We're bidding for the provincial plant-protection service. Their district teams spray rice terraces and orchards where a tractor can't go, and they want a battery-powered multirotor spraying drone. They buy by tender, so every figure below gets checked at delivery, on a scale and with a tape. Plan on 300 a year.

It has to carry 22 kg of spray, which is 20 litres of mix, and put out at least 3 litres a minute through standard ISO 8169 flat-fan tips. One battery charge must last 7 minutes in the air with a reserve, so that a tank gets emptied and the drone comes home. Ready to fly with the tank empty it may weigh 27 kg at most. Teams take off from farm tracks, so keep it inside 3 m with the rotors turning. It travels in a pickup, packed to no more than 1.2 by 1.2 m and 0.7 m high, and one person should pack it without tools. It'll be set down on wet concrete at half a metre a second with a full tank, and that must not bend anything. If a motor quits, we want a chance of getting it down under control. It gets soaked in spray and hosed off every evening, and a team has to be able to swap a motor in the field with hex keys and no soldering iron.

We do the assembly, wiring and flight testing ourselves, with some machining. Around us are the usual firms for aircraft and farm equipment: composites, foundries and forges, moulders of plastics and rubber, tube, wire and sheet shops, turning and milling, gear cutting, welding, plating and painting, electronics, and the catalogue suppliers.

---

**45 kg off a farm track**

I estimate 23 kg empty with batteries, so take-off is at 45 kg, or 441 N. To steer and climb I want nearly twice that in thrust.

Four rotors are the simplest layout. Each hovers at 110 N, and to keep the disc area of six 762 mm propellers they need 933 mm ones. The hover torque is then about 5.1 N m a motor, against 2.8, and one dead motor drops the machine. Eight of 660 mm have the same disc area and would cope better with a dead motor. But they add two arms, each with a hinge to fold and a motor and controller to keep clean and working, and they set the motors about 930 from the centre.

Six it is. The motors stand on an 815 mm radius, so neighbours are also 815 apart and the tips pass with 53 between them. The span is 1,630 + 762 = 2,392 mm. Each propeller gives 73 N at 2,800 rpm and 137 N at 3,840. Together that is 822 N, 1.86 times the weight. If one motor stops and its opposite is shut down, the other four still have 548 N for a short descent. Whether the flight controller can hold the machine then has to be tested.

Each propeller sits straight on an outrunner motor with an 81 x 20 stator. Hover takes 2.8 N m and the continuous rating is 2.85. That is thin: every extra kilogram adds 0.06 N m, so an overweight machine runs above its rating until some spray is gone. At the 27 kg allowed empty, hover would take 3.05. The load falls from the first minute, but this stays open: unless the heat is worked out and leaves room, the motor needs a higher continuous rating. Air enters under the windings and is thrown out by channels in the bell. Two sealed 6901 bearings carry the shaft. Thrust goes through a screw and washer under the lower one, which pulls that bearing against a shoulder.

Two 22.2 V, 22 Ah packs in series hold 977 Wh. At 5.5 kW that is 10.7 minutes, or 8.5 with a fifth kept back.

**Arms that pack down**

Folding the arms sideways would fit too, at about 1.1 m across. But it needs an upright pivot, and thrust then rocks the joint across its cheeks: 0.1 mm of play over 40 mm of height is 1 mm at the motor. So I fold them down. The hinges are 415 from the centre and the outer arm with its guard is 459 long. The pivot stands 480 above the ground, so the guard hangs 21 clear. With the blades laid back along the arms the machine measures about 1.03 by 0.93 m.

I put the pivot 27 below the tube's axis. Thrust then presses the two butt faces together above it, and the lock only has to hold the arm's own weight, on the ground and in a landing. Full thrust makes 137 N x 0.400 m = 55 N m at the pivot. With the faces bearing some 45 mm above it, the pivot takes 1.2 kN, which a 6.5 mm shoulder screw in double shear carries at 18 MPa. A three-wing M6 knob clamps a tongue across the seam, so folding needs no tools. Two polyurethane washers brake the arm. It must still be lowered by hand: let go, it hits its stop with an estimated 6.6 kN on the pivot. The screw stands that, at 99 MPa; the fork's cheeks, 3.7 mm deep below the hole, must be checked, or the brake made stronger.

The arms are 35 x 1.5 tube in 6061-T6. Just outside the root clamp, 137 N x 0.662 m on 1,268 mm³ gives 72 MPa. At the hinge rivets it is 48 MPa, or about 145 with a factor of three for the hole, against a yield of 276. Between no thrust and full, that swings by 73 either way round a mean of 73. At that mean the alloy stands about 74 for 500 million swings, so fatigue leaves almost no margin if every swing is a full one. Carbon tube would save 0.7 kg on the twelve pieces. I stay with aluminium because it takes rivets, a dowel and clamps without crushing, but this is the first saving to make if the machine comes out heavy.

At 1,800 a year the hinge halves could be cast. Their butt faces, pivot bores and tube sockets would all need machining anyway, so I mill them from 6061. The motor pods are the opposite case: thin bowls with fins, bosses and half a tube clamp, mostly left as formed. Those are die-cast in A380, which asks for draft and one parting at the rim. The blades are moulded in PA6-GF30, 1,800 of each hand. At top speed an 87 g blade with its centre 169 mm out pulls 2.4 kN on its pivot. That is 17 MPa across the eye; notch, heat and fatigue have yet to be worked out. I estimate that flutter begins near 4,600 rpm, and a spin test must confirm that before anyone stands near one.

**A tank between legs that want to spread**

The centre is a 3 mm bottom plate and a 2 mm top plate, 44 apart, with two split clamps on each arm between them. Plates and clamps are laser-cut. The tank hangs below on four legs, with the batteries on its deck, so the load stays near the middle. It is rotationally moulded in HDPE: that gives a closed body with two filler horns and 16 blind bosses for inserts, and 300 a year suits the process better than a blow mould.

The legs splay 20 degrees. I estimate touch-down at 0.5 m/s on concrete at 3.6 g, or 397 N a foot. Wet concrete gives little grip, so each foot, 168 mm outside its socket, turns the socket with up to 67 N m. By my estimate the bottom plate sees about 6 MPa for each N m, so 400 MPa: it bends. A thicker plate would still let the legs spread and pull on the tank. Two 16 x 1.5 cross tubes close the frame instead. Each takes about 155 N, and the plate falls to an estimated 55 MPa. The legs are 20 x 1.5 in 7075-T6. Landing on one skid alone is the weak case, since a tie helps only when both sides load alike; I estimate 250 MPa in the plate there, close to yield. Before release it needs doublers at the sockets, or a closer sum that clears it.

**Wires and liquid past a hinge**

Each arm's leads run inside the tubes. They pass 27 mm above the pivot, so folding asks for about 42 mm more length, which waves laid in the leads provide. The supply pair is twisted where it passes the compass. The 8 mm spray hose hangs under the arm, on the inside of the fold, where it goes slack. Strainer, flow meter, pump and distributor are joined in 12 mm hose. The diaphragm pump is rated at 5 L/min, and six 0.6 L/min tips, one under each rotor, spray 3.6 L/min at 3 bar.

Motor kits, speed controllers, pump, batteries, nozzles, connectors and avionics are bought. The speed controller lies in thermal paste on the pod's finned floor, and the motor's phase plug mates with it as the motor is set down. To change a motor, a team removes the guard's two screws and four M4 screws from below, then lifts it off with its propeller, which four M3 screws hold on the bell.

**Building it**

Sockets, board and lower clamp halves go on the bottom plate. Finished arms are laid on their dowels, clamped from above and plugged in, then the top plate closes over them. Avionics, belly shell, legs and tank follow, then skids, cross tubes, nozzles, canopy, batteries and propellers. The skids and cross tubes go on after the tank and come off before it, so changing a tank is workshop work.

**Against the tender**

- 22 kg, 20 litres: volume met, with a tank of about 21 litres. Lift not shown: thrust is 1.86 times the weight, but hover is only 2% under the motors' rating. The motors' temperature in a full-tank hover is to be tested.
- 3 L/min through ISO 8169 tips: met at the tips' rating, 3.6.
- 7 minutes: 8.5 worked out, of which emptying the tank takes 5.6, to be tested.
- 27 kg empty: about 23 estimated, to be weighed.
- 3 m with rotors turning: met, 2.39.
- Packed size: met, 1.03 by 0.93 m and 0.59 high, against 1.2 by 1.2 and 0.7.
- Packing without tools: met, by one person, with six hand knobs and blades that swing by hand.
- Hard touch-down: open until the plate is settled, then to be tested, on one skid too.
- Motor failure: to be tested.
- Hosing down: to be tested. The motors are open to air, so their windings are coated with resin and their bearings sealed.
- Motor swap with hex keys: met.

There is no wired stop button. The pilot disarms by radio, and pulling the battery plug cuts everything. But the plug sits inside the ring of propellers, out of safe reach while they turn. So the flight controller is set to stop the motors by itself when the radio link is lost on the ground. This has to be tested on every machine, with the blades off, before it goes to a district team.

design.py (build123d, millimetres) builds the pieces and their assembly, and ends with product, the parts list, where each made piece names the folder of its shop programs. Its other words: bodies: what moves as one, the first standing still; joins: how the copies of a body hold; joints: a tree, each at 0 in the pose drawn; after: joints that move first; holds_by: the pair that keeps a setting, or hand, or load; stops: copies that meet at the end of a range; cables: drawn only; order: each copy with the way it comes from, and how far; show: about six seconds of the product at work; comes_out: pulls right out; in_place: wound, tied or threaded where it sits; carries: the load of its use; yearly: how many are made in a year; spec: the ratings, loads, sizes and flows of such a product; drives: what moves each axis; tools: tool points with their payload; balances: it walks, flies, swims or balances. Part 1 of 4:

FILE: design.py
"""Six-rotor crop sprayer, 22 kg load. The tail is toward +x; heights named _Z count from the arm axis."""
import functools
import math

from build123d import *


def sin(degrees):
    return math.sin(math.radians(degrees))


def cos(degrees):
    return math.cos(math.radians(degrees))


def tan(degrees):
    return math.tan(math.radians(degrees))


def polar(r, bearing, z=0):
    return (r * cos(bearing), r * sin(bearing), z)


def corners(x, y):
    return [(x, y), (-x, y), (-x, -y), (x, -y)]


# ---- layout
ARM_ANGLES = (30, 90, 150, 210, 270, 330)
FACE_ANGLES = (0, 60, 120, 180, 240, 300)
BLADE_ANGLES = (-26, 25, -52, 40, 26, -56)
MOTOR_R, SEAM_R, TUBE_START_R = 815, 422, 79
TUBE_D, TUBE_WALL = 35, 1.5
SPLIT = 0.5  # each half of a clamp stands this far off the tube's axis
CLEAR = {3: 3.4, 4: 4.5, 5: 5.5, 6: 6.6}  # ISO 273 medium
PITCH = {3: 0.5, 4: 0.7, 5: 0.8, 6: 1}
WASHERS = {4: (4.3, 9, 0.8), 5: (5.3, 10, 1)}  # ISO 7089
GLUE = 0.2  # play of a bonded seat, on the diameter
STRETCH = 0.03  # rubber over a tube

# ---- centre frame
PLATE_T, BOTTOM_T, PLATE_Z = 2, 3, 22
UNDER, OVER = -PLATE_Z - BOTTOM_T, PLATE_Z + PLATE_T
PLATE_SIDE_R, PLATE_END_R, PLATE_ARM_R, PLATE_ARM_HALF = 146, 152, 157, 29
HATCH_R = 76
CLAMP_RS, CLAMP_T, CLAMP_W, CLAMP_BOLT = (96, 148), 10, 53, 21.5
CLAMP_EAR_Z, CLAMP_TOP_W, CLAMP_TOP_SCREW = 17.5, 33, 12  # the ears are as deep as the bolts' heads allow
DOWEL_D, DOWEL_LEN, DOWEL_HOLE = 4, 8, 4.1  # ISO 2338, from the inner saddle into the tube: it clocks the arm and keeps it in
DOWEL_SEAT = 3.97  # reamed 5/32 inch, for a press fit
POST_D, POST_BELT_D, POST_BELT, POST_PIN_D, POST_PIN, POST_THREAD = 10, 14, 8, 4, 2.5, 8
STANDOFF_HOLE = 4.2
BOARD_R, BOARD_T, BOARD_STANDOFF, BOARD_HOLES = 68, 3, 10, corners(26, 45)
SOCKET_R, SOCKET_H, PLUG_H, POLE, POLE_HOLE = 44, 8, 16, 3.6, 4.5  # XT60: poles 7.2 apart
SIGNAL_R, TERMINALS, TERMINAL_HOLE = 56, ((34, 0), (50, 0)), 6.5  # minus and plus, for 16 mm2 leads
LOOM_SOCKET, PUMP_SOCKET, MODULE_SOCKET = (-12, 0), (-4, 22), (6, -19)
BATTERY_PORT_D, BELLY_PORT, BELLY_PORT_SIZE = 12, (42, 11), (30, 34, 7)
SERVICE_PORT, ANTENNA_PORT, SERVICE_PORT_D = (-41, 71), (82, 0), 18
SERVICE_BORES, ANTENNA_BORES = ((2, 0, 4), (-3, 0, 2.5)), ((-1, 2.5, 1.8), (-1, -2.5, 1.8), (3.5, 0, 2.5))  # x, y and size of each lead in its seal
TRAY_HOLES, TRAY_STANDOFF, TRAY_SIZE, TRAY_LEG_W = corners(46, 80), 12, (116, 76), 14
CONTROLLER, CONTROLLER_X = (54, 40, 16), -22
RECEIVER, RECEIVER_X = (28, 44, 12), 36
POWER_MODULE, POWER_MODULE_X = (30, 40, 12), 112
GNSS_D, GNSS_H, GNSS_X = 50, 14, -112
DISTRIBUTOR_D, DISTRIBUTOR_H, DISTRIBUTOR_PORT, DISTRIBUTOR_SEAT = 44, 18, 34, 15
DISTRIBUTOR_HOLES = [polar(16, a)[:2] for a in (60, 240)]
HOSE_Z = -35

# ---- shells
RIM_Z, SHOULDER_Z, DECK_Z, CROWN_Z = -34, 30, 54, 86
FACET_R, FACET_HALF, SIDE_R, END_R = 171, 37, 152, 158
CROWN_X, CROWN_R, SPINE_HALF = -28, 500, 92
SHELL_DRAFT, SHELL_ROUND, CANOPY_WALL = 3, 6, 1.6
NOTCH_W, CANOPY_SCREW_Z, CANOPY_HOLE = 38, -11, 4
BELLY_RIM_Z, BELLY_STANDOFF, BELLY_WALL, BELLY_R, BELLY_SLOPE = -27, 22, 1.8, 146, 25
BELLY_HOLES, BELLY_LEG_D, BELLY_NOTCH_W, BELLY_NOTCH_R = [(-113, 28), (-113, -28)], 50, 16, 124
COLLAR_D, COLLAR_CONE_D, COLLAR_LEN, COLLAR_R = 58, 46, 52, 171.5
ANTENNA_X, ANTENNA_Y, ANTENNA_LEN, ANTENNA_STUB = 113, 165, 117, 11
ANTENNA_BAR_W, ANTENNA_BAR_T = 16, 5
BAR_POSTS, BAR_POST_D, BAR_POST_THREAD = [(ANTENNA_X, y) for y in (45, -45)], 16, 9  # they take the pull on the power plug into the bottom plate
BAR_SPIGOT_D, BAR_SPIGOT, BAR_SPIGOT_HOLE = 10, 2, 11  # through the belly shell, so that the bar is clamped on metal

# ---- folding hinge
SLEEVE_D, HINGE_LEN, BULKHEAD, CABLE_BORE, CABLE_CHAMFER = 41, 54, 18, 24, 1
KNUCKLE_LEN, KNUCKLE_BLEND = 22, 6.5
PIVOT_X, PIVOT_Z, PIVOT_D, PIVOT_R = -7, -27, 6.6, 7
PIVOT_SHOULDER_D, PIVOT_HEAD, PIVOT_THREAD = 6.5, (10, 4.5, 3), (5, 9.5)  # ISO 7379 M5: the head's width, height and key; the thread's size and length
FORK_W, LUG_W, LUG_PLAY, NOSE = 30, 14, 0.3, 14
FRICTION_WASHER, FRICTION_SET = (6.6, 13, 2), 1.6  # free, and squeezed between lug and cheek: two brake the arm with 3 N m
FORK_GAP = LUG_W + 2 * FRICTION_SET
FORK_LEAD_IN = 1  # a chamfer round the gap's mouth squeezes the washers as the lug goes in
TONGUE_W, TONGUE_Z, TONGUE_T, TONGUE_LEN, KNOB_X = 20, 24, 8, 19, 10
KNOB_SPAN, KNOB_H, KNOB_STUD, KNOB_TURNS = 48, 14, 20, 8
KNOB_SEAT_D, KNOB_DRAW = 13, 0.2  # a 90 degree seat, set back toward the fork, so that the knob's cone draws the seam shut
RIVET_X, RIVET_D, RIVET_HOLE, RIVET_ANGLES = 47, 4, 4.1, (-90, 0, 90)
RIVET_GRIP = (SLEEVE_D - TUBE_D) / 2 + TUBE_WALL
FOLD = 90
TIE_RS, TIE_W, TIE_T, TIE_HOSE_Z = (248, 584), 4.5, 1.2, -31
TWIST_START, TWIST_R, TWIST_PITCH = 92, 2.4, 64  # each arm's supply leads are twisted where they pass the compass
SLACK_RS, SLACK_RISE = (range(256, 360, 34), range(505, 680, 34)), 12  # their waves are the slack that folding takes up

# ---- motor pod
POD_D, POD_BOTTOM_D, POD_Z, POD_WALL = 90, 82, -36, 2.5
FLOOR_Z, FIN_YS, FIN_T, FIN_R, FIN_DRAFT = -31, (-34, -15, -7.5, 0, 7.5, 15, 34), 1.6, 37, 4.5  # the floor's underside and its cooling fins
NECK_END, TUBE_STOP, POD_RIVET_X = -99, -50, -62
EAR_XS, EAR_Y, EAR_R, EAR_H, CAP_EAR_H = (-88, -74), 24, 4.5, 6.5, 4
MOTOR_SCREWS, WELL_D, WELL_TOP = corners(12, 26), 8, 4
SLEEVE_SCREWS, GUARD_SCREWS, BOSS_D = ((0, 15), (0, -15)), ((29, 7.5), (29, -7.5)), 7
DIE_DRAFT, GATE_LAND = 2, 3.5
ESC, ESC_SCREWS, ESC_THREAD = (70, 35, 14), corners(17, 7.5), 6  # its whole base lies on the floor, in thermal paste
ESC_BLOCK, ESC_BLOCK_X = (8, 18, 9.5), -16
LIGHT_X, LIGHT_LEN, LIGHT_W = -52, 24, 24
LIGHT_LEAD_X, DRAIN, POD_HOLE_D = -46.5, (-25, 23), 3
GUARD_FOOT_R, GUARD_T, GUARD_LEAN, GUARD_RING_Z, GUARD_RING_H = 52, 3, 3, 24, 8
GUARD_SPAN, GUARD_POSTS, GUARD_POST_W, GUARD_HOLE_R = 78, (-68, -23, 23, 68), 8, 23

# ---- motor, 8120 outrunner
MOTOR_D, SEAT_Z, SEAT_T = 89, -2, 6
TOWER_D, TOWER_Z, TOWER_BORE, STATOR_SHOULDER_D = 30, 33, 21, 36
STATOR_D, STATOR_Z, STATOR_H, WINDING, SLOTS, MAGNETS = 81, 10, 20, 3.5, 36, 42
PHASE_PORT, PHASE_PORT_D, PHASE_PLUG_TOP = (29, 0), 15, 2  # the stator's plug is potted in this port, and mates as the motor is set on the pod
PHASE_SOCKET_D, PHASE_SOCKET_H, PHASE_KEY, PHASE_PIN_D, PHASE_PIN_R = 12, 7, 5.2, 3.5, 3.1  # for 3.5 mm bullet contacts, whose sleeves are 4.5 across
AIR_R, INLET_W, INLET_Z, INLET_ANGLES = 26, 12, 1.5, range(30, 360, 60)  # cooling air comes in under the windings and rises through the stator
FAN_W, FAN_Z, FAN_ANGLES = 10, 37.5, range(0, 360, 30)  # the vanes between these channels in the bell throw it out
BEARING = (12, 24, 6)  # 6901: bore, outside, width
BEARING_RACE, BEARING_PRESS = 15.8, 0.01  # m5 on the shaft, M7 in the lower seat; each pressed ring also stands against a shoulder
BEARING_FLOAT, PRELOAD_SPRING = 0.02, (19, 23.8, 1.6)  # the upper outer ring slides on a wave spring, 3.6 high when free, which preloads both bearings
SPACER_D, SPACER_BORE, SPACER_BELT_D, SPACER_BELT = 15.5, 12.2, 20.6, 4
RING_Z, RING_TOP, RING_BORE, AIR_GAP = 6, 35, 86, 0.4
BELL_SPIGOT, BELL_RIM_Z, BELL_Z, BELL_BOSS_D = 3, 38, 42, 40
SHAFT_SEAT_D, SHAFT_PRESS, SHAFT_HEAD_D, SHAFT_HEAD, SHAFT_SHORT, SHAFT_THREAD = 14, 0.05, 18, 2, 0.2, 11
THRUST_WASHER = (5.3, 15, 1.2)  # ISO 7093 M5; its screw clamps both inner rings and their spacer against the shaft's shoulder

# ---- propeller, 30 x 10.5 inch: 73 N at 2800 rpm, 137 N at 3840
PROP_R, BLADE_X = 381, 25
PROP_PITCH, CAMBER = 267, 0.055  # camber as a share of the chord
HUB_LEN, HUB_W, HUB_DISC, HUB_JAW, HUB_SCREWS = 96, 18, 5, 7, corners(8, 13)
HUB_WINDOW, HUB_WINDOW_H, STRIP_T = 12, 4, 3
HUB_PILOT_D, HUB_PILOT = SHAFT_HEAD_D + 0.1, SHAFT_HEAD + 0.3
ROOT_W, ROOT_T, ROOT_LEN, EYE_D, EYE_T = 30, 6, 22, 17, 9
BUSH_D, BUSH_BORE, WASHER_D, WASHER_T = 10, 5.2, 18, 1
WAVE_WASHER = (11, 17, 1.5)  # 3 high when free, 0.6 when solid: it takes up the stack's scatter and gives the blade its friction
BLADE_STOP_GAP = 0.2
# along the blade, leading edge, trailing edge, share of the full pitch, thickness, rise; the rise is the 2.3 degree cone that thrust and spin give it
BLADE_ROWS = ((32, 15, -16, 0.2, 6.2, 0), (48, 16, -21, 0.5, 6.5, -0.5), (70, 18, -29, 0.7, 6.6, -0.5), (95, 20, -37, 0.9, 6.4, 0.5),
              (130, 21, -38, 1, 6.1, 2), (175, 20, -34, 1, 5.6, 4), (225, 18, -30, 1, 4.8, 6.5), (275, 15, -26, 1, 3.7, 9.5),
              (315, 13, -22, 1, 2.6, 11.5), (342, 11, -19, 1, 1.9, 13), (PROP_R - BLADE_X, 7, -15, 1, 1.5, 14))
BLADE_EDGE, BLADE_HEEL = 0.9, 0.5 - ROOT_W / 2
BLADE_SWING = 91

# ---- drop nozzle
DROP_D, DROP_WALL, DROP_END_Z, DROP_SLOT_Z, DROP_SLOT = 16, 1, -160, -102, (8, 20)
DROP_SLEEVE_D, DROP_SLEEVE_Z, DROP_FLANGE_T, DROP_SOCKET_Z = 22, -90, 5, -39
NOZZLE_SOCKET, NOZZLE_VALVE_Z, NOZZLE_END_Z, NOZZLE_BARREL_D = 16, -173, -196, 18
VALVE_ANGLES = (0, 90, 180, 180, 270, 0)  # where each valve's knob points
BAYONET_Z, BAYONET_PIN_D, BAYONET_SPAN, BAYONET_DETENT, TIP_FLATS = -193.5, 3, 21, 0.4, 8  # the tip's flats are those of ISO 8169
NOZZLE_CAP_D, NOZZLE_CAP_Z, NOZZLE_WINGS, TIP_D, TIP_FLANGE, TIP_Z = 24, -189, 36, 11, 2.4, -214
GASKET_T, GASKET_SET = 2, 1.6  # free, and squeezed by its cap
TIP_GASKET, TIP_TOP_Z = (10, 15, GASKET_T), NOZZLE_END_Z - GASKET_SET
REDUCER_AT, REDUCER_SLOPE, REDUCER_LEN = (-47, -54), 38, 38

# ---- landing gear
LEG_D, LEG_WALL, LEG_X, LEG_Y, LEG_SPLAY, LEG_RUN = 20, 1.5, 62, 111, 20, 492
LEG_ALLOY = "aluminium 7075-T6"
SOCKET_HEAD_D, SOCKET_HEAD, SOCKET_D, SOCKET_LEN, SOCKET_FLOOR = 38, 18, 26, 52, 18
SOCKET_BLANK_Z, SOCKET_THREAD = 8, 8.5
SOCKET_SCREWS, LEG_BOLT = ((13, 2), (-13, 2), (-8, -10), (8, -10)), 40
TEE_D, TEE_LEN, TEE_RISE, TEE_FLOOR, TEE_BOLT = 26, 46, 44, 12.5, 32
SKID_LEN, FOOT_D, FOOT_LEN, FOOT_END = 520, 40, 50, 4  # the feet hold the tees off the ground, so that the skids can spring
CROSS_D, CROSS_WALL, CROSS_FLAT, CROSS_EDGE = 16, 1.5, 30, 10  # two tubes on the tees' bolts keep the legs from spreading
CROSS_DRAIN_D, CROSS_DRAIN_AT = 3, 66  # underneath, near each end
TANK_CLAMP_AT, TANK_CLAMP_W, TANK_CLAMP_H, TANK_CLAMP_LEN, TANK_CLAMP_BOLT = 146, 46, 14, 20, 18
TANK_CLAMP_FOOT, TANK_CLAMP_WALL, PINCH_W, PINCH_Y, PINCH_SLIT = 4, 3, 14, -17, 3
ARM_Z = LEG_RUN * cos(LEG_SPLAY) + FOOT_D / 2 - UNDER  # over the floor

# ---- tank, 20 litres and 5% over
TANK_WALL, TANK_ROUND, TANK_DECK_Z, TANK_BELT_Z, KEEL_Z = 3.5, 12, -130, -192, -362


def tank_flank(z):
    """Half the tank's width where it runs along the legs."""
    return LEG_Y - (z - UNDER) * tan(LEG_SPLAY) - TANK_CLAMP_H / cos(LEG_SPLAY)


TANK_SECTION = ((tank_flank(TANK_DECK_Z), TANK_DECK_Z), (tank_flank(TANK_BELT_Z), TANK_BELT_Z), (124, -328), (88, KEEL_Z))
HORN_X, HORN_W, HORN_TOP_Z, HORN_BLEND = 143, 86, -108, 4
TANK_NOSE = ((-164, HORN_TOP_Z), (-188, TANK_BELT_Z), (-156, KEEL_Z))
TANK_TAIL = ((HORN_X + HORN_W / 2, HORN_TOP_Z), (181, -260), (156, KEEL_Z))
HORN_SECTION = ((80, -162), (186, HORN_TOP_Z), (266, HORN_TOP_Z), (267, -126), (110, -230), (80, -230))
NECK_Y, NECK_D, NECK_PITCH, NECK_H, NECK_HOLE, MOUTH_D = 222, 60, 2, 20, 50, 44
OUTLET_X = 70
DECK_RIB_YS, DECK_RIB_LEN, DECK_RIB_DEPTH = (-48, 48), 250, 5
CAP_WALL, CAP_SKIRT = 4, 17
LIP_D, LIP_W, LIP_H = 51, 0.8, 1  # a narrow lip, so that a hand can squeeze the gasket
VENT_D = 5
ELBOW_THREAD, ELBOW_PITCH, PIPE_STUB, CAP_BOSS, CAP_BOSS_D = 13.2, 1.337, 8, 13, 26  # G1/4
INSERT_D, INSERT_LEN, INSERT_HOLE = 8, 11, 12  # brass inserts M4 in blind bosses: the wall goes round them unbroken
INSERT_STOCK, INSERT_DRAFT, INSERT_POINT = 0.5, 2, INSERT_D / 2 / tan(59)  # each boss is cored, and drilled to size
BATTERY, BATTERY_X = (236, 82, 62), 0
DECK_SCREWS = corners(95, 90)
DECK_T, DECK_W, DECK_SLOT = 1.5, 198, (170, 16)
DECK_PLAY, NOSE_LIP, TAIL_LIP, LIP_ROUND = 1, 16, 10, 4  # two bent lips stop the packs fore and aft
DECK_PITCH, BATTERY_PAD = 26, (210, 10, 1.5)  # the packs lie on rubber strips
STRAP_W, STRAP_T = 25, 1.5
PUMP_X, PUMP_SCREWS, PUMP_AXIS, PUMP_HEAD_X, PUMP_PORT = -95, corners(30, 32), 33, -44, 46
METER_AT, METER_LEN, METER_SCREWS = (35, 96), 56, ((-9, 0), (9, 0))
POWER_PLUG_AT, POWER_PLUG, POWER_POLES, MAIN_LEAD_D = (86, 153, -72), (24, 15, 28), 14, 8  # its mating face, and the size of each half
POWER_SOCKET_SCREWS, SENSOR_X, SENSOR, FOOT_THREAD = ((68, 153), (80, 153)), 52, (8, 18, 23), 6.5  # on a tab of the antenna bar
PACK_PLUG_D, PACK_PLUG_LEN, PACK_PIN_D, PACK_PIN = 13, 26, 9, 14
PACK_PAIRS = ((184, 34, -96), (150, 0, -108), (162, 80, -79))  # the middle of each mated pair: plus, series link, minus
BALANCE_AT, BALANCE_PLUG = (134, 70, -74), (8, 24, 6)
LEAD_TIE_AT, LEAD_TIE_REACH = 100, 27  # holds the pump's and the meter's leads to a leg
MAIN_TIE, MAIN_TIE_W, MAIN_TIE_HALF = (16, 94), 3.6, MAIN_LEAD_D + 0.4  # keeps the leads' weight off the board
MAIN_TIE_HOLES, MAIN_TIE_HOLE_D = [(MAIN_TIE[0] + s * (MAIN_TIE_HALF + TIE_T / 2), MAIN_TIE[1]) for s in (1, -1)], 4.5

BELLY_Z = -PLATE_Z - BELLY_STANDOFF
BAR_POST_LEN = UNDER - BELLY_Z + BAR_SPIGOT
BOARD_Z = UNDER + BOARD_STANDOFF
TRAY_Z = PLATE_Z + TRAY_STANDOFF
JAW_Z = BELL_Z + HUB_JAW
ESC_Z = FLOOR_Z + POD_WALL
BUSH_LEN = EYE_T + 2 * WASHER_T + WAVE_WASHER[2]
BLADE_Z = JAW_Z + WASHER_T + EYE_T / 2
HUB_BLOCK = 2 * (BLADE_X - ROOT_W / 2 - BLADE_STOP_GAP)
INNER_TUBE_LEN = SEAM_R - BULKHEAD - TUBE_START_R
OUTER_TUBE_LEN = MOTOR_R + TUBE_STOP - SEAM_R - BULKHEAD
LEG_LEN = LEG_RUN - SOCKET_FLOOR - TEE_FLOOR
TEE_SEAT = TEE_D / 2 - 0.2  # where its washers lie
CROSS_X = LEG_X - TEE_SEAT - WASHERS[4][2] - CROSS_WALL  # inboard of the tees, so that the outlet cap and its strainer come out
CROSS_Y, CROSS_Z = LEG_Y + (LEG_RUN - TEE_BOLT) * sin(LEG_SPLAY), UNDER - (LEG_RUN - TEE_BOLT) * cos(LEG_SPLAY)
CROSS_LEN, CROSS_TAPER = 2 * round(CROSS_Y + CROSS_EDGE), 1.2 * CROSS_D
DROP_LEN = DROP_SOCKET_Z - DROP_END_Z

UP = (Align.CENTER, Align.CENTER, Align.MIN)
DOWN = (Align.CENTER, Align.CENTER, Align.MAX)
CUT = Mode.SUBTRACT


def face_r(bearing):
    return SIDE_R if bearing % 180 else END_R


def canopy_skin_r(bearing):
    """How far out the canopy's outside lies at its screws."""
    return face_r(bearing) - (CANOPY_SCREW_Z - RIM_Z) * tan(SHELL_DRAFT)


def post_r(bearing):
    return canopy_skin_r(bearing) - CANOPY_WALL - POST_BELT_D / 2 - 0.2


def turned(points, bearing, shift=(0, 0)):
    return [(shift[0] + x * cos(bearing) - y * sin(bearing), shift[1] + x * sin(bearing) + y * cos(bearing)) for x, y in points]


CLAMP_BOLTS = [p for a in ARM_ANGLES for p in turned([(r, s * CLAMP_BOLT) for r in CLAMP_RS for s in (1, -1)], a)]
TOP_SCREWS = [p for a in ARM_ANGLES for p in turned([(r, s * CLAMP_TOP_SCREW) for r in CLAMP_RS for s in (1, -1)], a)]
POSTS = [polar(post_r(a), a)[:2] for a in FACE_ANGLES]
LEG_TOPS = [(LEG_X, LEG_Y), (-LEG_X, LEG_Y), (-LEG_X, -LEG_Y), (LEG_X, -LEG_Y)]
LEG_SCREWS = [p for x, y in LEG_TOPS for p in turned(SOCKET_SCREWS, 0 if y > 0 else 180, (x, y))]


def outline(points):
    """A closed polygon as a sketch, to be passed to extrude or revolve."""
    area = sum(a[0] * b[1] - b[0] * a[1] for a, b in zip(points, [*points[1:], points[0]]))
    with BuildSketch() as sketch:
        Polygon(*(points if area > 0 else points[::-1]), align=None)
    return sketch.sketch


def mirrored(half):
    return [*half, *[(-u, v) for u, v in half[::-1]]]


def spin(points, mode=Mode.ADD):
    """Revolves a profile of (r, z) about Z into the part being built."""
    revolve(Plane.XZ * outline(points), Axis.Z, mode=mode)


def facet(point, bearing, rise, inset=0):
    """Cuts the part being built back to a plane through the point, which looks toward the bearing and rises by that angle."""
    normal = Vector(cos(bearing) * cos(rise), sin(bearing) * cos(rise), sin(rise))
    split(bisect_by=Plane(Vector(point) - normal * inset, z_dir=normal), keep=Keep.BOTTOM)


def drill(points, d, z0, z1):
    with Locations(*[(x, y, z0) for x, y in points]):
        Cylinder(d / 2, z1 - z0, align=UP, mode=CUT)


def rivet_holes(x, angles):
    """Radial holes in a tube or sleeve along X; 0 is the top."""
    for angle in angles:
        with Locations(Location((x, 0, 0), (angle, 0, 0))):
            Cylinder(RIVET_HOLE / 2, SLEEVE_D, align=UP, mode=CUT)


# ================================================================ centre frame

def plate_outline():
    points = []
    for a in ARM_ANGLES:
        for s in (-1, 1):
            reach = PLATE_SIDE_R if (a + 30 * s) % 180 else PLATE_END_R
            half = PLATE_ARM_HALF + 6
            pair = [(PLATE_ARM_R, s * PLATE_ARM_HALF), ((reach - half * sin(30)) / cos(30), s * half)]
            points += turned(pair[::s], a)
    return points


def make_bottom_plate():
    with BuildPart() as plate:
        with BuildSketch() as sketch:
            add(outline(plate_outline()))
            fillet(sketch.vertices(), 3)
        extrude(amount=BOTTOM_T)
        drill(CLAMP_BOLTS, CLEAR[4], 0, BOTTOM_T)
        drill(BOARD_HOLES + BELLY_HOLES + DISTRIBUTOR_HOLES, STANDOFF_HOLE, 0, BOTTOM_T)
        drill(LEG_SCREWS + BAR_POSTS, CLEAR[4], 0, BOTTOM_T)
        drill(POSTS, POST_PIN_D + 0.2, 0, BOTTOM_T)
        drill(TERMINALS, BATTERY_PORT_D, 0, BOTTOM_T)
        drill([SERVICE_PORT, ANTENNA_PORT], SERVICE_PORT_D, 0, BOTTOM_T)
    return plate.part


def make_top_plate():
    with BuildPart() as plate:
        with BuildSketch() as sketch:
            add(outline(plate_outline()))
            fillet(sketch.vertices(), 3)
            with BuildSketch(mode=CUT) as hatch:
                RegularPolygon(HATCH_R, 6, major_radius=False, rotation=30)
                fillet(hatch.vertices(), 25)
        extrude(amount=PLATE_T)
        drill(TOP_SCREWS, CLEAR[4], 0, PLATE_T)
        drill(CLAMP_BOLTS, CLEAR[4], 0, PLATE_T)  # a key reaches the clamp bolts with the plate on
        drill(TRAY_HOLES, STANDOFF_HOLE, 0, PLATE_T)
        drill(POSTS, CLEAR[3], 0, PLATE_T)
    return plate.part


def clamp_holes(d, *xs):
    with Locations(*[Location((x, 0, 0), (-90, 0, 0)) for x in xs]):
        Cylinder(d / 2, PLATE_Z, align=UP, mode=CUT)


def saddle_section():
    with BuildSketch() as section:
        with Locations((0, (PLATE_Z + SPLIT) / 2)):
            RectangleRounded(CLAMP_W, PLATE_Z - SPLIT, 1)
        Circle(TUBE_D / 2, mode=CUT)
    return section.sketch


def clamp_section():
    half = [(CLAMP_W / 2, SPLIT), (CLAMP_W / 2, CLAMP_EAR_Z), (CLAMP_TOP_W / 2, CLAMP_EAR_Z), (CLAMP_TOP_W / 2, PLATE_Z)]
    with BuildSketch() as section:
        add(outline(mirrored(half)))
        fillet(section.vertices(), 1)
        Circle(TUBE_D / 2, mode=CUT)
    return section.sketch


def make_root_saddle():
    """The tube runs along Z and the bottom plate lies against +Y."""
    section = saddle_section()
    with BuildPart() as piece:
        extrude(section, CLAMP_T / 2, both=True)
        clamp_holes(4, CLAMP_BOLT, -CLAMP_BOLT)
        clamp_holes(DOWEL_SEAT, 0)
    return piece.part


def make_root_clamp():
    """The tube runs along Z and the top plate lies against +Y."""
    section = clamp_section()
    with BuildPart() as clamp:
        extrude(section, CLAMP_T / 2, both=True)
        clamp_holes(CLEAR[4], CLAMP_BOLT, -CLAMP_BOLT)
        clamp_holes(4, CLAMP_TOP_SCREW, -CLAMP_TOP_SCREW)
    return clamp.part


def make_arm_dowel():
    with BuildPart() as pin:
        Cylinder(DOWEL_D / 2, DOWEL_LEN, align=UP)
        chamfer(pin.edges().filter_by(GeomType.CIRCLE), 0.4)
    return pin.part


def post_profile():
    r, belt, low, high = POST_D / 2, POST_BELT_D / 2, CANOPY_SCREW_Z - POST_BELT / 2, CANOPY_SCREW_Z + POST_BELT / 2
    pin, tip = POST_PIN_D / 2, -PLATE_Z - POST_PIN
    return [(0, tip), (pin - 0.3, tip), (pin, tip + 0.3), (pin, -PLATE_Z), (r, -PLATE_Z), (r, low - 2), (belt, low), (belt, high), (r, high + 2), (r, PLATE_Z), (0, PLATE_Z)]


def make_canopy_post():
    with BuildPart() as post:
        spin(post_profile())
        drill([(0, 0)], 3, PLATE_Z - POST_THREAD, PLATE_Z)
        with Locations((0, 0, CANOPY_SCREW_Z)):
            Cylinder(1.5, POST_BELT_D + 2, rotation=(0, 90, 0), mode=CUT)
    return post.part


def make_controller_tray():
    with BuildPart() as tray:
        with BuildSketch() as sketch:
            RectangleRounded(*TRAY_SIZE, 4)
            with Locations(*[(x, 0) for x, y in TRAY_HOLES[:2]]):
                SlotCenterToCenter(2 * TRAY_HOLES[0][1], TRAY_LEG_W, rotation=90)
        extrude(amount=PLATE_T)
        drill(TRAY_HOLES, CLEAR[3], 0, PLATE_T)
    return tray.part


def board_outline():
    return [polar(BOARD_R, a)[:2] for a in ARM_ANGLES]


def make_power_board():
    with BuildPart() as board:
        extrude(outline(board_outline()), BOARD_T)
        drill(BOARD_HOLES, 3.2, 0, BOARD_T)
        drill(TERMINALS, TERMINAL_HOLE, 0, BOARD_T)
        drill([p for a in ARM_ANGLES for p in turned([(SOCKET_R, POLE), (SOCKET_R, -POLE)], a)], POLE_HOLE, 0, BOARD_T)
    return board.part


def make_antenna_bar():
    """Its tab carries the power socket and the current sensor."""
    tab_y, tab_len = POWER_PLUG_AT[1], ANTENNA_X - SENSOR_X + SENSOR[0]
    with BuildPart() as bar:
        with BuildSketch():
            SlotCenterToCenter(2 * ANTENNA_Y, ANTENNA_BAR_W, rotation=90)
            with Locations((0, tab_y)):
                RectangleRounded(tab_len, ANTENNA_BAR_W, 3, align=(Align.MAX, Align.CENTER))
        extrude(amount=ANTENNA_BAR_T)
        drill([(x - ANTENNA_X, y) for x, y in (*POWER_SOCKET_SCREWS, (SENSOR_X, tab_y))], 3.6, 0, ANTENNA_BAR_T)
        drill([(0, y) for x, y in BAR_POSTS], CLEAR[4], 0, ANTENNA_BAR_T)
        drill([(0, ANTENNA_Y), (0, -ANTENNA_Y)], 6.5, 0, ANTENNA_BAR_T)  # SMA bulkhead
    return bar.part


def bar_post_profile():
    r, spigot, edge = BAR_POST_D / 2, BAR_SPIGOT_D / 2, 0.3
    return [(0, 0), (spigot - edge, 0), (spigot, edge), (spigot, BAR_SPIGOT), (r - edge, BAR_SPIGOT), (r, BAR_SPIGOT + edge), (r, BAR_POST_LEN - edge), (r - edge, BAR_POST_LEN), (0, BAR_POST_LEN)]


def make_bar_post():
    """It stands on its spigot; the core hole goes through, and each end is tapped M4."""
    with BuildPart() as post:
        spin(bar_post_profile())
        drill([(0, 0)], 4 - PITCH[4], 0, BAR_POST_LEN)
        drill([(0, 0)], 4, 0, BAR_POST_THREAD)
        drill([(0, 0)], 4, BAR_POST_LEN - BAR_POST_THREAD, BAR_POST_LEN)
    return post.part


# ================================================================ shells

def arm_bay(a):
    """The bulge where an arm comes out, less its edge radius."""
    r = SHELL_ROUND
    with BuildPart() as bay:
        extrude(outline(turned(corners(45, 100), a, polar(FACET_R - 15, a))), 55, both=True)
        facet(polar(FACET_R, a, RIM_Z), a, SHELL_DRAFT, r)
        facet(polar(FACET_R - 2, a, SHOULDER_Z + 2), a, 74, r)
        for s in (1, -1):
            facet((*turned([(FACET_R, s * FACET_HALF)], a)[0], RIM_Z), a + s * 62, SHELL_DRAFT, r)
    return bay.part


@functools.cache
def canopy_cores():
    """The middle, the spine and the arm bays, each less its edge radius."""
    r = SHELL_ROUND
    with BuildPart() as middle:
        Box(500, 500, 2 * (DECK_Z - r))
        for a in FACE_ANGLES:
            facet(polar(face_r(a), a, RIM_Z), a, SHELL_DRAFT, r)
            facet(polar(face_r(a) - 2, a, SHOULDER_Z), a, 66, r)
            facet(polar(FACET_R - 12, a + 30), a + 30, SHELL_DRAFT, r)
            facet(polar(FACET_R - 20, a + 30, SHOULDER_Z), a + 30, 68, r)
    with BuildPart() as spine:
        with Locations((0, 0, DECK_Z + 10)):
            Box(400, 300, 90)
        with Locations((CROWN_X, 0, CROWN_Z - CROWN_R)):
            Sphere(CROWN_R - r, rotation=(90, 0, 0), mode=Mode.INTERSECT)
        facet((END_R - 10, 0, SHOULDER_Z + 2), 0, 40, r)
        facet((12 - END_R, 0, SHOULDER_Z + 2), 180, 24, r)
        for s in (1, -1):
            facet((0, s * SPINE_HALF, DECK_Z), s * 90, 36, r)
            facet((END_R - 12, s * 42, SHOULDER_Z + 2), s * 56, 40, r)
            facet((12 - END_R, s * 54, SHOULDER_Z + 2), s * 130, 24, r)
    return middle.part, spine.part, *[arm_bay(a) for a in ARM_ANGLES]


@functools.cache
def canopy_body(wall):
    middle, spine, *bays = (offset(core, SHELL_ROUND - wall) for core in canopy_cores())
    with BuildPart() as body:
        add(middle)
        add(bays)
        add(spine)
    return body.part


def make_canopy():
    outside, inside = canopy_body(0), canopy_body(CANOPY_WALL)
    with BuildPart() as canopy:
        add(outside)
        split(bisect_by=Plane.XY.offset(RIM_Z))
        add(inside, mode=CUT)
        for a in ARM_ANGLES:  # the arms come in from below
            with BuildSketch(Plane.YZ.rotated((0, 0, a)).offset(FACET_R - 12)):
                with Locations((0, RIM_Z)):
                    SlotCenterToCenter(-2 * RIM_Z, NOTCH_W, rotation=90)
            extrude(amount=20, mode=CUT)
        for a in FACE_ANGLES:
            with BuildSketch(Plane.YZ.rotated((0, 0, a)).offset(face_r(a) - 8)):
                with Locations((0, CANOPY_SCREW_Z)):
                    Circle(CANOPY_HOLE / 2)
            extrude(amount=10, mode=CUT)
    return canopy.part


@functools.cache
def belly_body(wall):
    with BuildPart() as core:
        with Locations((0, 0, BELLY_Z - BELLY_WALL + SHELL_ROUND)):
            Box(400, 400, 20, align=UP)
        for a in FACE_ANGLES:
            facet(polar(BELLY_R + face_r(a) - SIDE_R, a, BELLY_RIM_Z), a, -BELLY_SLOPE, SHELL_ROUND)
            facet(polar(PLATE_ARM_R, a + 30, BELLY_RIM_Z), a + 30, -BELLY_SLOPE, SHELL_ROUND)
    return offset(core.part, SHELL_ROUND - wall)


def belly_openings():
    """Seen from above: notches for legs and hoses, ports for the leads."""
    with BuildSketch() as sketch:
        for x, y in LEG_TOPS:
            bearing = math.degrees(math.atan2(y, x))
            with Locations(Location((x, y)) * Rot(0, 0, bearing) * Pos(15, 0)):
                SlotCenterToCenter(30, BELLY_LEG_D)
        for a in (*ARM_ANGLES, 180):
            with Locations(Rot(0, 0, a) * Pos(BELLY_NOTCH_R + 30, 0)):
                SlotOverall(60, BELLY_NOTCH_W)
        with Locations(BELLY_PORT):
            RectangleRounded(*BELLY_PORT_SIZE)
        with Locations(SERVICE_PORT, ANTENNA_PORT):
            Circle(SERVICE_PORT_D / 2)
    return sketch.sketch


def make_belly_shell():
    outside, inside, openings = belly_body(0), belly_body(BELLY_WALL), belly_openings()
    with BuildPart() as belly:
        add(outside)
        split(bisect_by=Plane.XY.offset(BELLY_RIM_Z), keep=Keep.BOTTOM)
        add(inside, mode=CUT)
        extrude(openings, -60, mode=CUT)
        drill(BELLY_HOLES, CLEAR[3], BELLY_Z - 5, BELLY_Z + 1)
        drill(BAR_POSTS, BAR_SPIGOT_HOLE, BELLY_Z - 5, BELLY_Z + 1)
        drill(MAIN_TIE_HOLES, MAIN_TIE_HOLE_D, BELLY_Z - 5, BELLY_Z + 1)
    return belly.part


def collar_profile():
    r, rim, cone, lip = TUBE_D / 2, COLLAR_D / 2, COLLAR_CONE_D / 2, TUBE_D / 2 * (1 - STRETCH)
    return [(cone - 2, 0), (rim, 0), (rim, 2), (cone + 1, 4), (cone, 7), (r + 1, COLLAR_LEN), (lip, COLLAR_LEN), (lip, COLLAR_LEN - 12)]


def make_root_collar():
    with BuildPart() as collar:
        spin(collar_profile())
    return collar.part


# ================================================================ arms

def tube(d, wall, length):
    with BuildSketch(Plane.YZ) as section:
        Circle(d / 2)
        Circle(d / 2 - wall, mode=CUT)
    extrude(section.sketch, length)


def make_inner_tube():
    with BuildPart() as piece:
        tube(TUBE_D, TUBE_WALL, INNER_TUBE_LEN)
        rivet_holes(INNER_TUBE_LEN + BULKHEAD - RIVET_X, RIVET_ANGLES)
        drill([(CLAMP_RS[0] - TUBE_START_R, 0)], DOWEL_HOLE, -TUBE_D, 0)
    return piece.part


def make_outer_tube():
    with BuildPart() as piece:
        tube(TUBE_D, TUBE_WALL, OUTER_TUBE_LEN)
        rivet_holes(RIVET_X - BULKHEAD, RIVET_ANGLES)
        rivet_holes(OUTER_TUBE_LEN - TUBE_STOP + POD_RIVET_X, (0,))
    return piece.part


def knuckle_section(top, width, bottom):
    """The sleeve with its lock boss above and its pivot boss below, seen along the tube."""
    with BuildSketch(Plane.YZ) as section:
        Circle(SLEEVE_D / 2)
        Rectangle(TONGUE_W, top, align=(Align.CENTER, Align.MIN))
        Rectangle(width, -bottom, align=(Align.CENTER, Align.MAX))
        fillet([v for v in section.vertices() if abs(math.hypot(v.X, v.Y) - SLEEVE_D / 2) < 0.01 and abs(v.Y) > 1], KNUCKLE_BLEND)
    return section.sketch


def tube_socket(way):
    """Bores a hinge half for its tube and the cables; way is the side of the seam on which it lies."""
    r, cables, edge = (TUBE_D + GLUE) / 2, CABLE_BORE / 2, CABLE_CHAMFER
    profile = [(0, 0), (0, cables + edge), (edge, cables), (BULKHEAD - edge, cables), (BULKHEAD, cables + edge), (BULKHEAD, r),
               (HINGE_LEN - 0.5, r), (HINGE_LEN, r + 0.5), (HINGE_LEN, 0)]
    revolve(outline([(way * x, y) for x, y in profile]), Axis.X, mode=CUT)
    rivet_holes(way * RIVET_X, RIVET_ANGLES)


FORK_Z, LUG_Z, LUG_TOP_Z = PIVOT_Z - PIVOT_R, PIVOT_Z - NOSE, PIVOT_Z + PIVOT_R - LUG_PLAY
FORK_KNUCKLE, LUG_KNUCKLE = (TONGUE_Z + TONGUE_T, FORK_W, FORK_Z), (TONGUE_Z, LUG_W, LUG_Z)
KNOB_SEAT_X = KNOB_X - KNOB_DRAW
KNOB_Z = TONGUE_Z + TONGUE_T + KNOB_DRAW * math.sqrt(1 - (CLEAR[6] / KNOB_SEAT_D) ** 2)  # the cone bears on the seat where the slot leaves it


def make_hinge_fork():
    """The inner half. The seam is at x = 0."""
    section = knuckle_section(*FORK_KNUCKLE)
    with BuildPart() as fork:
        with BuildSketch(Plane.YZ):
            Circle(SLEEVE_D / 2)
        extrude(amount=-HINGE_LEN)
        extrude(section, -KNUCKLE_LEN)
        with Locations((0, 0, TONGUE_Z)):
            Box(TONGUE_LEN, TONGUE_W, TONGUE_T, align=(Align.MIN, Align.CENTER, Align.MIN))
        with BuildSketch(Plane.XZ):  # the cheeks are round about the pivot, and sloped behind it
            with Locations((PIVOT_X, PIVOT_Z)):
                Rectangle(PIVOT_R, PIVOT_R, align=(Align.MIN, Align.MAX))
                Circle(PIVOT_R, mode=CUT)
            add(outline([(-KNUCKLE_LEN, -22), (-KNUCKLE_LEN, FORK_Z), (PIVOT_X - 4, FORK_Z)]))
            add(outline([(-KNUCKLE_LEN, TONGUE_Z - 1), (-KNUCKLE_LEN, TONGUE_Z + TONGUE_T), (-8, TONGUE_Z + TONGUE_T)]))
        extrude(amount=FORK_W, both=True, mode=CUT)
        with Locations((0, 0, PIVOT_Z + PIVOT_R)):  # its ceiling stops the folded arm
            Box(2 * HINGE_LEN, FORK_GAP, 20, align=DOWN, mode=CUT)
        with BuildSketch(Plane.YZ):
            with Locations((0, PIVOT_Z + PIVOT_R + FORK_LEAD_IN)):
                RectangleRounded(FORK_GAP + 2 * FORK_LEAD_IN, 20, 2 * FORK_LEAD_IN, align=(Align.CENTER, Align.MAX))
        extrude(amount=-1.5 * FORK_LEAD_IN, taper=45, mode=CUT)
        with BuildSketch(Plane.XY.offset(TONGUE_Z)):  # the loosened knob swings out of this slot
            with Locations((TONGUE_LEN, 0)):
                SlotCenterToCenter(2 * (TONGUE_LEN - KNOB_SEAT_X), CLEAR[6])
        extrude(amount=TONGUE_T, mode=CUT)
        with Locations((KNOB_SEAT_X, 0, TONGUE_Z + TONGUE_T)):
            CounterSinkHole(CLEAR[6] / 2, KNOB_SEAT_D / 2, TONGUE_T, 90)
        with Locations((PIVOT_X, 0, PIVOT_Z)):
            Cylinder(PIVOT_D / 2, FORK_W, rotation=(90, 0, 0), mode=CUT)
        tube_socket(-1)
    return fork.part


def make_hinge_lug():
    """The outer half. The seam is at x = 0."""
    section = knuckle_section(*LUG_KNUCKLE)
    nose = PIVOT_X - PIVOT_R
    with BuildPart() as lug:
        with BuildSketch(Plane.YZ):
            Circle(SLEEVE_D / 2)
        extrude(amount=HINGE_LEN)
        extrude(section, KNUCKLE_LEN)
        with BuildSketch(Plane.XZ) as eye:
            add(outline([(0, LUG_TOP_Z), (nose, LUG_TOP_Z), (nose, LUG_Z), (0, LUG_Z)]))
            fillet(eye.vertices().group_by(Axis.X)[0].sort_by(Axis.Y)[-1], PIVOT_R - LUG_PLAY)
        extrude(amount=LUG_W / 2, both=True)
        extrude(Plane.XZ * outline([(-2, LUG_Z), (KNUCKLE_LEN, LUG_Z), (KNUCKLE_LEN, LUG_Z + 13)]), LUG_W, both=True, mode=CUT)
        with Locations((PIVOT_X, 0, PIVOT_Z)):
            Cylinder(PIVOT_D / 2, FORK_W, rotation=(90, 0, 0), mode=CUT)
        drill([(KNOB_X, 0)], 6, 0, TONGUE_Z)
        tube_socket(1)
    return lug.part


# ================================================================ pod

def neck_shell(way, end):
    """Half of the tube clamp with its ears, above (1) or below (-1) the tube's axis."""
    ear_h = CAP_EAR_H if way > 0 else EAR_H
    with BuildPart() as neck:
        with BuildSketch(Plane.YZ.offset(NECK_END)):
            Circle(SLEEVE_D / 2)
        extrude(amount=end - NECK_END)
        split(bisect_by=Plane.XY.offset(way * SPLIT), keep=Keep.TOP if way > 0 else Keep.BOTTOM)
        facet((NECK_END, 0, way * GATE_LAND), 180, way * DIE_DRAFT)
        facet((end, 0, 0), 0, way * DIE_DRAFT)
        with BuildSketch(Plane.XY.offset(way * SPLIT)):
            with Locations((sum(EAR_XS) / 2, 0)):
                RectangleRounded(EAR_XS[1] - EAR_XS[0] + 2 * EAR_R, 2 * (EAR_Y + EAR_R), EAR_R)
        extrude(amount=ear_h, dir=(0, 0, way), taper=DIE_DRAFT)
    return neck.part


def saddle(way):
    """The tube's room in a clamp half, with draft on its stop."""
    with BuildPart() as room:
        with BuildSketch(Plane.YZ.offset(NECK_END - 5)):
            Circle(TUBE_D / 2)
        extrude(amount=TUBE_STOP - NECK_END + 8)
        facet((TUBE_STOP, 0, way * TUBE_D / 2), 0, way * DIE_DRAFT)
    return room.part


EAR_HOLES = [(x, s * EAR_Y) for x in EAR_XS for s in (1, -1)]


def pod_r(z):
    return POD_BOTTOM_D / 2 + (POD_D - POD_BOTTOM_D) / 2 * (z - POD_Z) / (-SPLIT - POD_Z)

def pod_casting():
    neck, room = neck_shell(-1, -POD_BOTTOM_D / 2 + 6), saddle(-1)
    top, well_depth, fin_h = POD_D / 2, SEAT_Z - WELL_TOP - FLOOR_Z, FLOOR_Z - POD_Z
    lean = fin_h * tan(FIN_DRAFT)
    with BuildPart() as pod:
        spin([(0, FLOOR_Z), (pod_r(FLOOR_Z), FLOOR_Z), (top, -SPLIT), (0, -SPLIT)])
        fillet(pod.edges().filter_by(GeomType.CIRCLE).sort_by(Axis.Z)[0], 3.5)
        add(neck)
        with BuildPart(mode=CUT) as bowl:
            spin([(0, ESC_Z), (pod_r(ESC_Z) - POD_WALL, ESC_Z), (top - POD_WALL, -SPLIT), (0, -SPLIT)])
            fillet(bowl.edges().filter_by(GeomType.CIRCLE).sort_by(Axis.Z)[0], 1.5)
        add(room, mode=CUT)
        with BuildSketch(Plane.YZ.offset(TUBE_STOP - 2)):  # the cables' way into the bowl
            Circle(TUBE_D / 2 - TUBE_WALL - 1)
        extrude(amount=20, mode=CUT)
        with Locations(*[(x, y, ESC_Z) for x, y in MOTOR_SCREWS]):
            Cone(WELL_D / 2 + 3.2, WELL_D / 2 + 2, SEAT_Z - ESC_Z, align=UP)
        with Locations(*[(x, y, FLOOR_Z) for x, y in MOTOR_SCREWS]):
            Cone(WELL_D / 2 + well_depth * tan(DIE_DRAFT), WELL_D / 2, well_depth, align=UP, mode=CUT)
        fillet([edge for edge in pod.edges().filter_by(GeomType.CIRCLE) if abs(edge.arc_center.Z - ESC_Z) < 0.01 and edge.radius < WELL_D], 0.8)
        with BuildSketch(Plane.XY.offset(FLOOR_Z)):
            for y in FIN_YS:
                with Locations((0, y)):
                    SlotOverall(2 * math.sqrt(FIN_R ** 2 - y ** 2), FIN_T + 2 * lean)
        extrude(amount=-fin_h, taper=FIN_DRAFT)
        fillet(pod.edges(Select.LAST).group_by(Axis.Z)[-1], 0.6)
        with Locations(*[(x, y, POD_Z) for x, y in (*SLEEVE_SCREWS, *GUARD_SCREWS, *ESC_SCREWS)]):
            Cone(BOSS_D / 2, BOSS_D / 2 + lean, fin_h, align=UP)
    return pod.part


def make_motor_pod():
    casting = pod_casting()
    with BuildPart() as pod:
        add(casting)
        drill(MOTOR_SCREWS, CLEAR[4], FLOOR_Z, SEAT_Z)
        drill(SLEEVE_SCREWS + GUARD_SCREWS, 3, POD_Z, ESC_Z)
        drill(ESC_SCREWS, CLEAR[3], POD_Z, ESC_Z)
        drill(EAR_HOLES, 3, -SPLIT - EAR_H, 0)
        drill([(LIGHT_LEAD_X, 0)], POD_HOLE_D, -SLEEVE_D / 2 - 1, 0)  # the light's lead, beyond the tube's end
        drill([DRAIN], POD_HOLE_D, FLOOR_Z, ESC_Z)
    return pod.part


def cap_casting():
    neck, room = neck_shell(1, TUBE_STOP + 3.5), saddle(1)
    with BuildPart() as cap:
        add(neck)
        add(room, mode=CUT)
    return cap.part


def make_pod_cap():
    casting = cap_casting()
    with BuildPart() as cap:
        add(casting)
        drill(EAR_HOLES, CLEAR[3], 0, SPLIT + CAP_EAR_H)
        rivet_holes(POD_RIVET_X, (0,))
    return cap.part


GUARD_Z = POD_Z - GUARD_T


def guard_r(z):
    """The cone on which the guard's posts end and its ring begins."""
    return GUARD_FOOT_R + (z - GUARD_Z) * tan(GUARD_LEAN)


def make_motor_guard():
    top = GUARD_RING_Z + GUARD_RING_H
    inner = guard_r(GUARD_RING_Z)
    with BuildPart() as guard:
        spin([(GUARD_HOLE_R, GUARD_Z), (guard_r(GUARD_Z), GUARD_Z), (guard_r(POD_Z), POD_Z), (GUARD_HOLE_R + 0.2, POD_Z)])
        spin([(inner, GUARD_RING_Z), (inner + GUARD_T + 0.5, GUARD_RING_Z), (inner + GUARD_T + 0.3, top - 3), (inner + 1.5, top), (guard_r(top), top)])
        for s in (1, -1):
            facet((0, 0, GUARD_Z), s * (GUARD_SPAN + 90), 1)
        with BuildPart(mode=Mode.PRIVATE) as post:
            spin([(guard_r(POD_Z) - GUARD_T - 0.5, POD_Z), (guard_r(POD_Z), POD_Z), (guard_r(top - 1), top - 1), (guard_r(GUARD_RING_Z) - GUARD_T, GUARD_RING_Z)])
            facet((GUARD_HOLE_R, 0, 0), 180, 0)
            for s in (1, -1):
                facet((0, s * GUARD_POST_W / 2, POD_Z), s * 90, 1)
        with Locations(*[Rot(0, 0, a) for a in GUARD_POSTS]):
            add(post.part)
        drill(GUARD_SCREWS, CLEAR[3], GUARD_Z, POD_Z)
    return guard.part


# ================================================================ motor

SEAT_TOP, SHAFT_END, PRELOAD_Z = SEAT_Z + SEAT_T, SEAT_Z + SHAFT_SHORT, TOWER_Z - BEARING[2] - PRELOAD_SPRING[2]


def seat_profiles():
    """From the top down: the tower and the upper bore. From the bottom up: the rim and the lower bore."""
    r, spigot, tower, seat = MOTOR_D / 2, POD_D / 2 - POD_WALL - 0.3, (TOWER_D - 0.04) / 2, (BEARING[1] - BEARING_PRESS) / 2
    floating = (BEARING[1] + BEARING_FLOAT) / 2
    return ([(tower - 0.5, TOWER_Z), (tower, TOWER_Z - 0.5), (tower, STATOR_Z), (STATOR_SHOULDER_D / 2, STATOR_Z), (STATOR_SHOULDER_D / 2, SEAT_TOP), (r - 1, SEAT_TOP), (r, SEAT_TOP - 1)],
            [(floating + 0.3, TOWER_Z), (floating, TOWER_Z - 0.3), (floating, PRELOAD_Z), (TOWER_BORE / 2, PRELOAD_Z)],
            [(spigot - 0.3, SEAT_Z), (spigot, SEAT_Z + 0.3), (spigot, -SPLIT), (r, -SPLIT)],
            [(seat + 0.3, SEAT_Z), (seat, SEAT_Z + 0.3), (seat, SEAT_Z + BEARING[2]), (TOWER_BORE / 2, SEAT_Z + BEARING[2])])


def air_channels(angles, width, z0, z1):
    """Radial grooves with round inner ends, open at the motor's rim."""
    with BuildSketch(Plane.XY.offset(z0)) as channels:
        with Locations(*[Rot(0, 0, a) * Pos(MOTOR_D / 2, 0) for a in angles]):
            SlotCenterToCenter(MOTOR_D - 2 * AIR_R, width)
    extrude(channels.sketch, z1 - z0, mode=CUT)


def make_stator_seat():
    tower, upper_bore, rim, lower_bore = seat_profiles()
    with BuildPart() as piece:
        spin(tower + rim[::-1] + lower_bore + upper_bore[::-1])
        drill(MOTOR_SCREWS, 4, SEAT_Z, SEAT_TOP)
        drill([PHASE_PORT], PHASE_PORT_D, SEAT_Z, SEAT_TOP)
        air_channels(INLET_ANGLES, INLET_W, INLET_Z, SEAT_TOP)
    return piece.part


def bell_profiles():
    """From the bottom up: the rim, and the recess with the bore. From the top down: the crown."""
    r, spigot, bore, low = MOTOR_D / 2, (RING_BORE - 0.04) / 2, SHAFT_SEAT_D / 2, RING_TOP - BELL_SPIGOT
    return ([(spigot - 0.3, low), (spigot, low + 0.3), (spigot, RING_TOP), (r, RING_TOP), (r, BELL_RIM_Z)],
            [(spigot - 2, low), (spigot - 2, RING_TOP), (bore, RING_TOP), (bore, BELL_Z - 0.4)],
            [(BELL_BOSS_D / 2, BELL_Z), (r - 1.5, BELL_RIM_Z + 1.5)])


def make_motor_bell():
    rim, recess, crown = bell_profiles()
    with BuildPart() as bell:
        spin(rim + crown[::-1] + [(SHAFT_SEAT_D / 2 + 0.4, BELL_Z)] + recess[::-1])
        drill(HUB_SCREWS, 3, RING_TOP, BELL_Z)
        air_channels(FAN_ANGLES, FAN_W, RING_TOP - BELL_SPIGOT, FAN_Z)
    return bell.part


def shaft_profile(stock=0):
    """From the lower end up to the head's rim; stock is left on the ground diameters."""
    r, seat, head = (BEARING[0] + BEARING_PRESS) / 2 + stock, (SHAFT_SEAT_D + SHAFT_PRESS) / 2 + stock, SHAFT_HEAD_D / 2
    return [(r - 0.5 - stock, SHAFT_END), (r, SHAFT_END + 0.5 + stock), (r, TOWER_Z), (seat - 0.3 - stock, TOWER_Z), (seat, TOWER_Z + 1), (seat, BELL_Z), (head, BELL_Z), (head, BELL_Z + SHAFT_HEAD - 0.5)]


def make_motor_shaft():
    with BuildPart() as shaft:
        spin([(0, SHAFT_END), *shaft_profile(), (SHAFT_HEAD_D / 2 - 0.5, BELL_Z + SHAFT_HEAD), (0, BELL_Z + SHAFT_HEAD)])
        drill([(0, 0)], 5, SHAFT_END, SHAFT_END + SHAFT_THREAD)
    return shaft.part


SPACER_LEN = TOWER_Z - SEAT_Z - 2 * BEARING[2]


def spacer_profiles():
    """From an end to the middle: the outside, whose belt centres it in the tower, and the bore."""
    half, r, belt = SPACER_LEN / 2, SPACER_D / 2, SPACER_BELT_D / 2
    return [(r, half), (r, SPACER_BELT / 2 + belt - r), (belt, SPACER_BELT / 2)], [(SPACER_BORE / 2 + 0.3, half), (SPACER_BORE / 2, half - 0.3)]


def make_bearing_spacer():
    outside, bore = spacer_profiles()
    upper = bore[::-1] + outside
    with BuildPart() as spacer:
        spin(upper + [(r, -z) for r, z in upper[::-1]])
    return spacer.part


def make_stator():
    """36 wound teeth on a spoked carrier."""
    with BuildPart() as stator:
        with BuildSketch(Plane.XY.offset(STATOR_Z)):
            Circle(STATOR_D / 2)
            with PolarLocations(STATOR_D / 2, SLOTS):
                Rectangle(3, 1.6, mode=CUT)
            Circle(TOWER_D / 2, mode=CUT)
            with PolarLocations(21.5, 6, 30):
                Circle(4.5, mode=CUT)
        extrude(amount=STATOR_H)
        for z, way in ((STATOR_Z, -1), (STATOR_Z + STATOR_H, 1)):
            spin([(26.5, z), (38.5, z), (37.5, z + way * WINDING), (27, z + way * WINDING)])
    return stator.part


def make_magnet_ring():
    """The steel flux ring with its 42 magnets."""
    with BuildPart() as ring:
        spin([(RING_BORE / 2, RING_Z), (MOTOR_D / 2 - 0.5, RING_Z), (MOTOR_D / 2, RING_Z + 0.5), (MOTOR_D / 2, RING_TOP), (RING_BORE / 2, RING_TOP)])
        with BuildSketch(Plane.XY.offset(STATOR_Z)):
            with PolarLocations(STATOR_D / 2 + AIR_GAP, MAGNETS):
                Rectangle(2.4, 5, align=(Align.MIN, Align.CENTER))
        extrude(amount=STATOR_H)
    return ring.part


def ring(bore, outside, height):
    with BuildPart() as piece:
        Cylinder(outside / 2, height, align=UP)
        Cylinder(bore / 2, height, align=UP, mode=CUT)
    return piece.part


def make_bearing_inner():
    return ring(BEARING[0], BEARING_RACE, BEARING[2])


def make_bearing_outer():
    bore, r, w = BEARING_RACE / 2 + 0.1, BEARING[1] / 2, BEARING[2]
    with BuildPart() as outer:
        spin([(bore, 0.3), (r - 1.9, 0.3), (r - 1.9, 0), (r - 0.3, 0), (r, 0.3), (r, w - 0.3), (r - 0.3, w), (r - 1.9, w), (r - 1.9, w - 0.3), (bore, w - 0.3)])
    return outer.part


PHASE_PINS = [polar(PHASE_PIN_R, a)[:2] for a in (0, 120, 240)]


def phase_socket_section(play=0):
    """Round, with a flat that keys it."""
    with BuildSketch() as section:
        Circle(PHASE_SOCKET_D / 2 + play)
        split(bisect_by=Plane.YZ.offset(-PHASE_KEY - play))
    return section.sketch


def make_speed_controller():
    socket = phase_socket_section()
    with BuildPart() as esc:
        Box(*ESC, align=UP)
        fillet(esc.edges().filter_by(Axis.Z), 5)
        with Locations((ESC_BLOCK_X, 0, ESC[2])):  # its potted lead block
            Box(*ESC_BLOCK, align=UP)
        extrude(Pos(*PHASE_PORT, ESC[2]) * socket, PHASE_SOCKET_H)
        drill(turned(PHASE_PINS, 0, PHASE_PORT), PHASE_PIN_D, ESC[2], ESC[2] + PHASE_SOCKET_H)
        drill(ESC_SCREWS, 3, 0, ESC_THREAD)
    return esc.part


def make_phase_plug():
    """A hood round three sprung pins; the controller's top is at z = 0."""
    hood, floor = phase_socket_section(0.15), PHASE_SOCKET_H + 0.5
    r, top = (PHASE_PORT_D - GLUE) / 2, PHASE_PLUG_TOP - ESC_Z - ESC[2]
    with BuildPart() as plug:
        spin([(0, 1), (r - 0.3, 1), (r, 1.3), (r, top), (0, top)])
        extrude(hood, floor, mode=CUT)
        with Locations(*[(x, y, floor) for x, y in PHASE_PINS]):
            Cylinder(PHASE_PIN_D / 2, floor - 2, align=DOWN)
    return plug.part


def make_arm_light():
    with BuildPart() as light:
        with Locations((LIGHT_X, 0, POD_Z + 1)):
            Box(LIGHT_LEN, LIGHT_W, 19, align=UP)
        fillet(light.edges().filter_by(Axis.Z) + light.edges().group_by(Axis.Z)[0], 6)
        with BuildSketch(Plane.YZ):
            Circle(SLEEVE_D / 2)
        extrude(amount=NECK_END, mode=CUT)
        spin([(0, POD_Z), (POD_BOTTOM_D / 2, POD_Z), (POD_D / 2, -SPLIT), (0, -SPLIT)], CUT)
    return light.part


# ================================================================ propeller

def make_prop_hub():
    with BuildPart() as hub:
        with BuildSketch(Plane.XY.offset(BELL_Z)):
            SlotOverall(HUB_LEN, HUB_W)
        extrude(amount=HUB_JAW)
        with BuildSketch(Plane.XY.offset(BELL_Z)) as base:
            SlotOverall(HUB_LEN, HUB_W)
            Circle(BELL_BOSS_D / 2)
            fillet([v for v in base.vertices() if abs(v.X) < BELL_BOSS_D / 2 and abs(v.Y) > 1], 5.5)
        extrude(amount=HUB_DISC)
        with Locations((0, 0, JAW_Z)):  # it carries the top strip and stops the folded blades
            Box(HUB_BLOCK, HUB_W, BUSH_LEN, align=UP)
        with Locations((0, 0, JAW_Z + BUSH_LEN)):
            Box(HUB_WINDOW, HUB_W, HUB_WINDOW_H, align=DOWN, mode=CUT)
        drill(HUB_SCREWS, CLEAR[3], BELL_Z, BELL_Z + HUB_DISC)
        drill([(BLADE_X, 0), (-BLADE_X, 0)], 5, BELL_Z, JAW_Z)
        drill([(0, 0)], HUB_PILOT_D, BELL_Z, BELL_Z + HUB_PILOT)
    return hub.part


def make_hub_strip():
    with BuildPart() as strip:
        with BuildSketch() as sketch:
            SlotOverall(HUB_LEN, HUB_W)
            with Locations((0, 28 + HUB_W / 2 - 3), (0, -28 - HUB_W / 2 + 3)):
                Circle(28, mode=CUT)
        extrude(amount=STRIP_T)
        drill([(BLADE_X, 0), (-BLADE_X, 0)], 5.3, 0, STRIP_T)
    return strip.part


def make_blade_bush():
    return ring(BUSH_BORE, BUSH_D, BUSH_LEN)


def make_blade_washer():
    return ring(BUSH_D + 0.3, WASHER_D, WASHER_T)
